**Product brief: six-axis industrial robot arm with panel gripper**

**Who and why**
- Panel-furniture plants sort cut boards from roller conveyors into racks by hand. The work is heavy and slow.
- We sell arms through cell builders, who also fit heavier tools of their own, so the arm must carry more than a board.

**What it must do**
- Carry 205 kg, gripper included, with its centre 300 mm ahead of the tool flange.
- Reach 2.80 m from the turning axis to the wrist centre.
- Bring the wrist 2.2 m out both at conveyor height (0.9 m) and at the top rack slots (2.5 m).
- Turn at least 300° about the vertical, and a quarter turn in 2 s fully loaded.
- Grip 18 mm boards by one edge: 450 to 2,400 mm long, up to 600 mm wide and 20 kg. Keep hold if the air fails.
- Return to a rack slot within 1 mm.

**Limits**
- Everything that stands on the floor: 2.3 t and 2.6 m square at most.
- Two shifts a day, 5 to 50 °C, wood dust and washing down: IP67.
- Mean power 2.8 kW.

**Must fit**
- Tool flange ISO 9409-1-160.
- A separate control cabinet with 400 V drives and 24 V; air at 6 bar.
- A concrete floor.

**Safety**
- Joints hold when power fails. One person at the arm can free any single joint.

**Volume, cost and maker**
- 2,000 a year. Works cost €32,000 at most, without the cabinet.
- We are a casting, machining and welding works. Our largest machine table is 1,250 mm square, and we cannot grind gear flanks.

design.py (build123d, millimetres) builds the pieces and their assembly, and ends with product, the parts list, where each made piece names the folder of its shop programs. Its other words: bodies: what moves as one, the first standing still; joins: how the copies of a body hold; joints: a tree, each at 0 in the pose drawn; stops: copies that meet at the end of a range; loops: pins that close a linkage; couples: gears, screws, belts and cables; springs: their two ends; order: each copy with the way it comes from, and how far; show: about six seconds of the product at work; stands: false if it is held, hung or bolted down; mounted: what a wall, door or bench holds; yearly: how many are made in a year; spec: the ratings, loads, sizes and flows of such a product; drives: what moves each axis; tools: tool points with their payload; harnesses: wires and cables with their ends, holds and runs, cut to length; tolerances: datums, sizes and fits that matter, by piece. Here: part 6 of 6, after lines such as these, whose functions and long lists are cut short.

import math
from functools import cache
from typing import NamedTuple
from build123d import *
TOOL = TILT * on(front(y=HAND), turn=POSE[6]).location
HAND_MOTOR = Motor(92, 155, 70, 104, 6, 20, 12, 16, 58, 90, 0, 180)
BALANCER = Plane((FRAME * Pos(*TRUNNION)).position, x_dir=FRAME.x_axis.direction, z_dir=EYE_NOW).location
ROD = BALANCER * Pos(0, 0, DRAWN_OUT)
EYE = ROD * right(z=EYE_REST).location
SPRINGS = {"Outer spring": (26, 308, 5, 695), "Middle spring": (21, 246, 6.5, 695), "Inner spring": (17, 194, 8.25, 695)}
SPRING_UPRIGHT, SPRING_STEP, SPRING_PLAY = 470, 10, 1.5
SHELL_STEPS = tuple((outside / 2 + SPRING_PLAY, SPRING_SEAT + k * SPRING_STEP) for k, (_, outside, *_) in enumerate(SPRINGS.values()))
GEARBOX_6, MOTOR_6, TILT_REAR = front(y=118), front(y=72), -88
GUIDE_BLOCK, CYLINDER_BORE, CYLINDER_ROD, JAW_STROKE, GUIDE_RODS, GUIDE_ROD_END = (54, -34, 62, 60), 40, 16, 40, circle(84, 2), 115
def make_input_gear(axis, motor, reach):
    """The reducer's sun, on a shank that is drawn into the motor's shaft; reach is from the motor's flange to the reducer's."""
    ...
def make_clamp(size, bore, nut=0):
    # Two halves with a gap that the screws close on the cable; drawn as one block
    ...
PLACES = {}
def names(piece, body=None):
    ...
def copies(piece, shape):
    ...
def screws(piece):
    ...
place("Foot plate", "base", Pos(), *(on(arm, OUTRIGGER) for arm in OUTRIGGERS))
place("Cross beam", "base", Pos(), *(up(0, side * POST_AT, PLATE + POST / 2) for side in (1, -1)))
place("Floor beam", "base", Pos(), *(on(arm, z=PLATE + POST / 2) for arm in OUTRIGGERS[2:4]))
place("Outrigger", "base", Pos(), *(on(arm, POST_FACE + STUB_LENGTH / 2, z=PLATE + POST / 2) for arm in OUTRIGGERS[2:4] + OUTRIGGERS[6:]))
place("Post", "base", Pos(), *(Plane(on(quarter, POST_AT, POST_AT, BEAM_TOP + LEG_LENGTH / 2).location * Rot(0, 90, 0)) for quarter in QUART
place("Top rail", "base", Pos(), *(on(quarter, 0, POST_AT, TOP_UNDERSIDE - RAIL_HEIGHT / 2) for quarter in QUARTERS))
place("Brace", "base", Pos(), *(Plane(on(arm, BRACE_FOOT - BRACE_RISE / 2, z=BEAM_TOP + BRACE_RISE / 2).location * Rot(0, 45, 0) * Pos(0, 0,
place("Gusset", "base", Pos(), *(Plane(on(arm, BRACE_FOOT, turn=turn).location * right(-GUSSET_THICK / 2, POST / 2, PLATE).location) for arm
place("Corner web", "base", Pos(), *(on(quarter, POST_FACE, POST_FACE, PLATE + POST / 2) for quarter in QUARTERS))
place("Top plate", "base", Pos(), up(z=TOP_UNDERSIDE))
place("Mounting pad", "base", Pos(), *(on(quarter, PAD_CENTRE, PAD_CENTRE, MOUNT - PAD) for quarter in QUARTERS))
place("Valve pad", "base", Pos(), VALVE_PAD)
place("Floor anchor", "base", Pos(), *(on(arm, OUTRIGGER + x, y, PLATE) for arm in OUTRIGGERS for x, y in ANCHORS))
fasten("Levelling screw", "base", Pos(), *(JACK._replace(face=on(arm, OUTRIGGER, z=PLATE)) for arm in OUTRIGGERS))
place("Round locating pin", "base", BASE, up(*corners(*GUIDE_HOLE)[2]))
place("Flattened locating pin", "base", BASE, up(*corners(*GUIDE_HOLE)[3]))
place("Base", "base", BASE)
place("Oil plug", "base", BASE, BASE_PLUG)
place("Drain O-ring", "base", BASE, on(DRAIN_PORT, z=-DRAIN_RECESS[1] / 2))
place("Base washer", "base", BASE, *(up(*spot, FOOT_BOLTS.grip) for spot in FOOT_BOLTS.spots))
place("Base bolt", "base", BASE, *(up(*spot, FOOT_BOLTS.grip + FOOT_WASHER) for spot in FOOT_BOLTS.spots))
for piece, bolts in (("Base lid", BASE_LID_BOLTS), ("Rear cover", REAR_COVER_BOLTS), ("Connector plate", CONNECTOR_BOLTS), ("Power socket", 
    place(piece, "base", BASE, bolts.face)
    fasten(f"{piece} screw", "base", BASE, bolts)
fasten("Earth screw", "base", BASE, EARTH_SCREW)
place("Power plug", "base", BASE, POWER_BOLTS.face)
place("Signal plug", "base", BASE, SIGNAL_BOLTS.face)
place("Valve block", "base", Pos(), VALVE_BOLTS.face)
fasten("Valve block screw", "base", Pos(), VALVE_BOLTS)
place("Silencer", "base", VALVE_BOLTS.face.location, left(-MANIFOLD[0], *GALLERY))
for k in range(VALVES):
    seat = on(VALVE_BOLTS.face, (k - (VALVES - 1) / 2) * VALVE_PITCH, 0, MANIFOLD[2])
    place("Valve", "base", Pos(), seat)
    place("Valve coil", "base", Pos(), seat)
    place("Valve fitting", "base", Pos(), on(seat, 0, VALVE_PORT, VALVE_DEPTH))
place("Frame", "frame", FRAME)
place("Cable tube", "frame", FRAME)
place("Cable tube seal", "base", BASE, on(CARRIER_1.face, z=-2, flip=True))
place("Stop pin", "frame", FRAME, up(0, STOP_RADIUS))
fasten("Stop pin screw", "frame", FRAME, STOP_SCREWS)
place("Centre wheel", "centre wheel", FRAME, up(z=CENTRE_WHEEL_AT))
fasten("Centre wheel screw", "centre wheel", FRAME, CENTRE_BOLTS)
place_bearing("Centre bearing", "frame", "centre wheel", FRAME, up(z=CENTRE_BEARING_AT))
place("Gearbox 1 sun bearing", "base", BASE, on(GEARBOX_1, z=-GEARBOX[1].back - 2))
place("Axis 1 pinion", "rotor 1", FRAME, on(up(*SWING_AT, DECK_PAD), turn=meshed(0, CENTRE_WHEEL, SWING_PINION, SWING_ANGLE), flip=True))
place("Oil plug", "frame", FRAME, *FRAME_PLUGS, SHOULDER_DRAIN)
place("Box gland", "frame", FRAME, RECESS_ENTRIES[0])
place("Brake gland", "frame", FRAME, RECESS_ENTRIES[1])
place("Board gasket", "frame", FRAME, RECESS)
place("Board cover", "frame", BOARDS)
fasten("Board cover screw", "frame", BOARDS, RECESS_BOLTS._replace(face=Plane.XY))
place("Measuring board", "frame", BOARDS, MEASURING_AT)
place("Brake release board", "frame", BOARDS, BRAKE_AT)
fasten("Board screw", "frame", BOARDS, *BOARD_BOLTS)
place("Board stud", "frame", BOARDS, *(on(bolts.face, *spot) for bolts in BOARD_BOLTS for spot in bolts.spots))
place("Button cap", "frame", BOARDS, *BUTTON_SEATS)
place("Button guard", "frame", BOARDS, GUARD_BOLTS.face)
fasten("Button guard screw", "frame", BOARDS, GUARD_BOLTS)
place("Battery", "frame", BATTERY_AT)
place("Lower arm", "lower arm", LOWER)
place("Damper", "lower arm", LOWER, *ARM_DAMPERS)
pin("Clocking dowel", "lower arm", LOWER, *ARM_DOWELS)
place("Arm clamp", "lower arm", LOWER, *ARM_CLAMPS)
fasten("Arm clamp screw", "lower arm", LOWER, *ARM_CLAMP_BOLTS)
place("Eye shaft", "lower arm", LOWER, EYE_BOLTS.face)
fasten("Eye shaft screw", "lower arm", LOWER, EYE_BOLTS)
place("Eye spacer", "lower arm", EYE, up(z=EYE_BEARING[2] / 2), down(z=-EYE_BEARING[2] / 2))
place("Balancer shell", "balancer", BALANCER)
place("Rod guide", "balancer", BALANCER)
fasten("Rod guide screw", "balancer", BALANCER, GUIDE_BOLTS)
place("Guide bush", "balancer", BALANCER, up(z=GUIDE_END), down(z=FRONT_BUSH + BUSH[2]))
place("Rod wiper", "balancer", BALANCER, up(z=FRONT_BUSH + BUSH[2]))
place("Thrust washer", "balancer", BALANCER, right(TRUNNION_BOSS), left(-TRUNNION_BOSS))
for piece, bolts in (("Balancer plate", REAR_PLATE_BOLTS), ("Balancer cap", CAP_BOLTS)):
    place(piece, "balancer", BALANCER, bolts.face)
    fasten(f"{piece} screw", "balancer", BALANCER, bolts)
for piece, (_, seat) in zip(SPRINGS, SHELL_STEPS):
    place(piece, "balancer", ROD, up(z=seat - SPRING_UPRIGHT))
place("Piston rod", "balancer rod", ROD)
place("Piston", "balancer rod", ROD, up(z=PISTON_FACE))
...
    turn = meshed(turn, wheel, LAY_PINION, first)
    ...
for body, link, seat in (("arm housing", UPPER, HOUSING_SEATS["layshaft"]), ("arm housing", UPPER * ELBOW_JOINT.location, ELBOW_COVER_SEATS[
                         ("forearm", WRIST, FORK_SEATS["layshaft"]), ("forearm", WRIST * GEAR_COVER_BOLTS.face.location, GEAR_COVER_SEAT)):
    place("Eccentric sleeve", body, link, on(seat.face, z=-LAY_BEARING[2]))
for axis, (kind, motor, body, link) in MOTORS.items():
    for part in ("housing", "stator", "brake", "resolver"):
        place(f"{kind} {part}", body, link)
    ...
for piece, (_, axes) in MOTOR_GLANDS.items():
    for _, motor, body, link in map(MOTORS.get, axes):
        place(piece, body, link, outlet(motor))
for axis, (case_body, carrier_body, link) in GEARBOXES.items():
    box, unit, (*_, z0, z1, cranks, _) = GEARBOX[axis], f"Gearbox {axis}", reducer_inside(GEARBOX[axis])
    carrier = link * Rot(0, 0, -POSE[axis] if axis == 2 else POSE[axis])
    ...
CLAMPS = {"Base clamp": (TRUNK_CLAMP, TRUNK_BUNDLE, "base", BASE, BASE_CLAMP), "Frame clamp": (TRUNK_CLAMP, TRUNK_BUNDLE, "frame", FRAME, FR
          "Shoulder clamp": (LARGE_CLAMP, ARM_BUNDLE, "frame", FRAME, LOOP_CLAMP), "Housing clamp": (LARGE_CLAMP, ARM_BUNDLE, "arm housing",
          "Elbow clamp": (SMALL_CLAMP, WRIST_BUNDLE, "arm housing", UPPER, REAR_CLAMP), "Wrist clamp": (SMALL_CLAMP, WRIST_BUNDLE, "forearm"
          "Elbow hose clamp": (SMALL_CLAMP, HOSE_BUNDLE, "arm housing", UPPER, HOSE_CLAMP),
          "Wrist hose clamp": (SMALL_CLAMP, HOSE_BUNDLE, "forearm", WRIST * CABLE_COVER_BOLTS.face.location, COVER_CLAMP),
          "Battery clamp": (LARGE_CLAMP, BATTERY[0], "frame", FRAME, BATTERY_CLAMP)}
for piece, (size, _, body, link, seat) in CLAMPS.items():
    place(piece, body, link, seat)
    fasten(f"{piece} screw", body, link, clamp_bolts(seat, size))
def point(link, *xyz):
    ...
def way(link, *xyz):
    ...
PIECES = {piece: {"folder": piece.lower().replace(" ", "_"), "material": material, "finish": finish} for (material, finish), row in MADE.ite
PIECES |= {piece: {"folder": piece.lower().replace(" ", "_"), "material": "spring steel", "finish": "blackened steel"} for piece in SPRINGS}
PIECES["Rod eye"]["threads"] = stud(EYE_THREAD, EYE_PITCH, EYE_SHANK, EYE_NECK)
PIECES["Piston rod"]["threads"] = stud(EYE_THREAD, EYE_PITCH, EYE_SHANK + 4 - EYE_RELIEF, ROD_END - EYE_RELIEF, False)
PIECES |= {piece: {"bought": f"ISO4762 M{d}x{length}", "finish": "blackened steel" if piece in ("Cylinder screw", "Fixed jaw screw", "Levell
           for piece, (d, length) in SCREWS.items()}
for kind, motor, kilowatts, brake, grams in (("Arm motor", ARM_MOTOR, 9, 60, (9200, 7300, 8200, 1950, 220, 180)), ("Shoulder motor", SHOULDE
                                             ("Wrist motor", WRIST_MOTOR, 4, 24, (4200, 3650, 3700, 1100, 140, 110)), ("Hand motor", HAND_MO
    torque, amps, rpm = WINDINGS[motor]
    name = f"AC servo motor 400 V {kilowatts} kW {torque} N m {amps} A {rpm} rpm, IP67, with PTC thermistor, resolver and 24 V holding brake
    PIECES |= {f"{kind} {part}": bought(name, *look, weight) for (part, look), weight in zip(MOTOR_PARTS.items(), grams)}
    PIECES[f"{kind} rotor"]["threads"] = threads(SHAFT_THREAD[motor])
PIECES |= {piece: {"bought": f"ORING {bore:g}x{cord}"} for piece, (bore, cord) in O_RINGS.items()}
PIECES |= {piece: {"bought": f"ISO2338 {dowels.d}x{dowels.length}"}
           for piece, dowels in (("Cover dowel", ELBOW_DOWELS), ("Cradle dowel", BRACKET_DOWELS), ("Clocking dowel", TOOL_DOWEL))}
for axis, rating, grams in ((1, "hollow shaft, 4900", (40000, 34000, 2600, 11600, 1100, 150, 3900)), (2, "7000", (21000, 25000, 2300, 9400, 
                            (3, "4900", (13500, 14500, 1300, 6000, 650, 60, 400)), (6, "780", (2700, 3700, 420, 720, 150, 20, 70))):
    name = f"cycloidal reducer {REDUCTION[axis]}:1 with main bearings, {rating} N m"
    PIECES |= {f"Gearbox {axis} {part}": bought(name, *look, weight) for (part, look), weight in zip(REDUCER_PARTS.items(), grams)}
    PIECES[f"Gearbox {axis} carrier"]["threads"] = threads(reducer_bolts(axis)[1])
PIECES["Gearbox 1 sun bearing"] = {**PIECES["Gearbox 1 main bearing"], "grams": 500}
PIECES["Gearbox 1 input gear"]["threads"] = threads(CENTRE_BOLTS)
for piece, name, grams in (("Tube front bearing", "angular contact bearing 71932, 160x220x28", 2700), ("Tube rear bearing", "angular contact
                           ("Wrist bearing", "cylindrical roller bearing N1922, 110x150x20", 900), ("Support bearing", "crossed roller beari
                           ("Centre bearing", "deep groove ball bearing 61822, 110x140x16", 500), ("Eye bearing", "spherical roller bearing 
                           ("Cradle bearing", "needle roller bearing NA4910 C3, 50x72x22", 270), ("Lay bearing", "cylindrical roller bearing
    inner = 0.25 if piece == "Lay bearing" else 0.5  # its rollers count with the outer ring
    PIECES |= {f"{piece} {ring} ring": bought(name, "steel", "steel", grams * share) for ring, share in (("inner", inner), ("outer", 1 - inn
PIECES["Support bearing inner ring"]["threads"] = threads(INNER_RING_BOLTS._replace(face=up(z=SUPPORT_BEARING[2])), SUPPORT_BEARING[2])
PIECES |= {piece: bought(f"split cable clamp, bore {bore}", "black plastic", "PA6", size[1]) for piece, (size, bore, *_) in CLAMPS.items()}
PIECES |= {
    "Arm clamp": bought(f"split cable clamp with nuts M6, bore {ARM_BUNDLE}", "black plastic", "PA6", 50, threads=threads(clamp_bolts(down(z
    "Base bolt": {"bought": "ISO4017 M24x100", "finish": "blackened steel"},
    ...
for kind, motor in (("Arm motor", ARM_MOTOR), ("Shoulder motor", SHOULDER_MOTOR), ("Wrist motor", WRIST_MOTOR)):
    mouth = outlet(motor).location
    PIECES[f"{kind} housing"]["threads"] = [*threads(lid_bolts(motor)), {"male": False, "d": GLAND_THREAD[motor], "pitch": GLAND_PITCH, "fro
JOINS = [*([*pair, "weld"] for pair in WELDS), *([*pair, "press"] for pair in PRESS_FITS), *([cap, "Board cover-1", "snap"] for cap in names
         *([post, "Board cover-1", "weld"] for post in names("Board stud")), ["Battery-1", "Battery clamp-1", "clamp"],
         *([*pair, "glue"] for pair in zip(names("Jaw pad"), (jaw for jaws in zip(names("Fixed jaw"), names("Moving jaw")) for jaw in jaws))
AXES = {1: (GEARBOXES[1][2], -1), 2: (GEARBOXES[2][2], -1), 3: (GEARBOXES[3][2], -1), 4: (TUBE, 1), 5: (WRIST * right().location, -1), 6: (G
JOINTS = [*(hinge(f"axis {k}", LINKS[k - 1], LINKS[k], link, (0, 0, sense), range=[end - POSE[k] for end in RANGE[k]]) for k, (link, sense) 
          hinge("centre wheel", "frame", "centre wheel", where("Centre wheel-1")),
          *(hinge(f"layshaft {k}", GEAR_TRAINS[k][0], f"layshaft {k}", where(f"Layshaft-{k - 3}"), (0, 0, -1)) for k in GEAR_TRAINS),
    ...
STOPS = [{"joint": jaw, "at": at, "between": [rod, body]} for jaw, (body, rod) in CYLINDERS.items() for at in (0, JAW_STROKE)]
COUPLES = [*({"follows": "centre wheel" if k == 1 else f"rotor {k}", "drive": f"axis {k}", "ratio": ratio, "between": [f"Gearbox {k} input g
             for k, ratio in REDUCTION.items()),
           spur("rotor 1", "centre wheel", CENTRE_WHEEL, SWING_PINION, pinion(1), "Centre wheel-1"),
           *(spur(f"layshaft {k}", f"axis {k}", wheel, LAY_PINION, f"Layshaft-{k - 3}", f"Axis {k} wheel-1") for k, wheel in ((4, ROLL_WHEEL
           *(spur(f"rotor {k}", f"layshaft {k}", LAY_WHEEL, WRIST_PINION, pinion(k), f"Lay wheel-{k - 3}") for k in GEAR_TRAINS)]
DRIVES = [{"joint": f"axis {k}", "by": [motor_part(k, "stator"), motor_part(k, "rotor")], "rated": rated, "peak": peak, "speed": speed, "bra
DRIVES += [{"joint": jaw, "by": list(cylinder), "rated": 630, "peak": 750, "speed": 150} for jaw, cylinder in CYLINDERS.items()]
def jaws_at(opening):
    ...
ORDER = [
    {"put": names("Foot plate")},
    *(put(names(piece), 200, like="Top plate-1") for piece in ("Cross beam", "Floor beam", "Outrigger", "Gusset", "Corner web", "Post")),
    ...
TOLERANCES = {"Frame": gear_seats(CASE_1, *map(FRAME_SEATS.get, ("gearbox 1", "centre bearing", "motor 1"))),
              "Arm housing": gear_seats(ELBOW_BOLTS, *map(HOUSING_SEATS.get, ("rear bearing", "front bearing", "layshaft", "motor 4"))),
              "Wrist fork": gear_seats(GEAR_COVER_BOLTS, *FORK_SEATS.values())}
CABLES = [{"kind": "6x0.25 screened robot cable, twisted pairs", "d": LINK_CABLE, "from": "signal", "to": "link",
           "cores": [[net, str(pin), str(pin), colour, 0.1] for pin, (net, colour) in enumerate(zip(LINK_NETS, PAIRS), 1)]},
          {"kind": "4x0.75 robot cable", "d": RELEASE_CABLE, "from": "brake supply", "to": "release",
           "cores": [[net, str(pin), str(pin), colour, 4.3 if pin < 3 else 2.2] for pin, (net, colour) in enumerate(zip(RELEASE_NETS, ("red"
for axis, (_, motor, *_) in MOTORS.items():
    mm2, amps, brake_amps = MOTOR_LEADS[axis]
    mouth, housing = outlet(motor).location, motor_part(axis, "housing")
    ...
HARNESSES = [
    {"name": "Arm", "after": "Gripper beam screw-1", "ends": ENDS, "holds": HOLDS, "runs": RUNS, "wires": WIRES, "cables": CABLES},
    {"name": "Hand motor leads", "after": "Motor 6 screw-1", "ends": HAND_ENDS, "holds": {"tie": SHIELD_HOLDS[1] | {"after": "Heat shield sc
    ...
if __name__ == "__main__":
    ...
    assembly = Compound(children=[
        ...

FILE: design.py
        *copies("Gearbox 6 input gear", make_input_gear(6, HAND_MOTOR, (GEARBOX_6.origin - MOTOR_6.origin).length)),  # Gearbox 6 input gear
        *screws("Gearbox 6 case screw"),  # Gearbox 6 case screw
        *screws("Gearbox 6 carrier screw"),  # Gearbox 6 carrier screw
        *copies("Base clamp", make_clamp(*CLAMPS["Base clamp"][:2])),  # Base clamp
        *screws("Base clamp screw"),  # Base clamp screw
        *copies("Frame clamp", make_clamp(*CLAMPS["Frame clamp"][:2])),  # Frame clamp
        *screws("Frame clamp screw"),  # Frame clamp screw
        *copies("Shoulder clamp", make_clamp(*CLAMPS["Shoulder clamp"][:2])),  # Shoulder clamp
        *screws("Shoulder clamp screw"),  # Shoulder clamp screw
        *copies("Housing clamp", make_clamp(*CLAMPS["Housing clamp"][:2])),  # Housing clamp
        *screws("Housing clamp screw"),  # Housing clamp screw
        *copies("Elbow clamp", make_clamp(*CLAMPS["Elbow clamp"][:2])),  # Elbow clamp
        *screws("Elbow clamp screw"),  # Elbow clamp screw
        *copies("Wrist clamp", make_clamp(*CLAMPS["Wrist clamp"][:2])),  # Wrist clamp
        *screws("Wrist clamp screw"),  # Wrist clamp screw
        *copies("Elbow hose clamp", make_clamp(*CLAMPS["Elbow hose clamp"][:2])),  # Elbow hose clamp
        *screws("Elbow hose clamp screw"),  # Elbow hose clamp screw
        *copies("Wrist hose clamp", make_clamp(*CLAMPS["Wrist hose clamp"][:2])),  # Wrist hose clamp
        *screws("Wrist hose clamp screw"),  # Wrist hose clamp screw
        *copies("Battery clamp", make_clamp(*CLAMPS["Battery clamp"][:2])),  # Battery clamp
        *screws("Battery clamp screw"),  # Battery clamp screw
    ])

product = {
    "name": "Six-axis industrial robot arm, 205 kg at 2.80 m, on a pedestal",
    "yearly": 2000,
    "pieces": PIECES,
    "bodies": {body: [copy for piece in PLACES for copy in names(piece, body)] for body in ("base", *(joint["moves"] for joint in JOINTS))},
    "joins": JOINS,
    "joints": JOINTS,
    "stops": STOPS,
    "loops": [{"between": ["balancer rod", "lower arm"], "at": point(EYE), "axis": way(EYE, 0, 0, 1)}],
    "couples": COUPLES,
    "springs": [{"copy": f"{spring}-1", "from": ["balancer rod", point(ROD, 0, 0, seat - SPRING_UPRIGHT)], "to": ["balancer", point(BALANCER, 0, 0, seat)]}
                for spring, (_, seat) in zip(SPRINGS, SHELL_STEPS)],
    "drives": DRIVES,
    # The rated load, gripper included, may stand 300 ahead of the flange; listed at the flange
    "tools": [{"on": "Tool flange-1", "at": point(TOOL), "payload_kg": 205}],
    "harnesses": HARNESSES,
    "tolerances": TOLERANCES,
    "order": ORDER,
    "show": [{"move": {"axis 2": 76, "axis 3": -60, "axis 5": -29, **jaws_at(JAW_STROKE)}, "seconds": 1.4},
             {"move": jaws_at(14), "seconds": 0.3},
             {"move": {"axis 2": 30, "axis 3": -18, "axis 5": -25}, "seconds": 0.9},
             {"move": {"axis 1": -59, "axis 2": 40, "axis 3": -18, "axis 4": 35, "axis 5": -40, "axis 6": 73}, "seconds": 1.3},
             {"move": {"axis 1": -70, "axis 2": 62, "axis 3": -53, "axis 4": 27, "axis 5": -26, "axis 6": 72}, "seconds": 0.8},
             {"move": jaws_at(JAW_STROKE), "seconds": 0.3},
             {"move": {**{f"axis {k}": 0 for k in AXES}, **jaws_at(0)}, "seconds": 1.5}],
    "stands": False,
    "mounted": names("Foot plate") + names("Floor anchor"),
    # 1270 kg of robot, and an estimate of 750 kg for the pedestal and 40 kg for the gripper with its swivel
    # IP67 holds for each closed unit: motors, oil rooms, board recess and potted connectors. The connector box and the cable ways are open and drain
    "spec": {"grams": 2060000, "volts": 400, "watts": 2800, "ip": 67, "celsius": [5, 50], "mates": [["Tool flange-1", "PCD 160"]]},
}
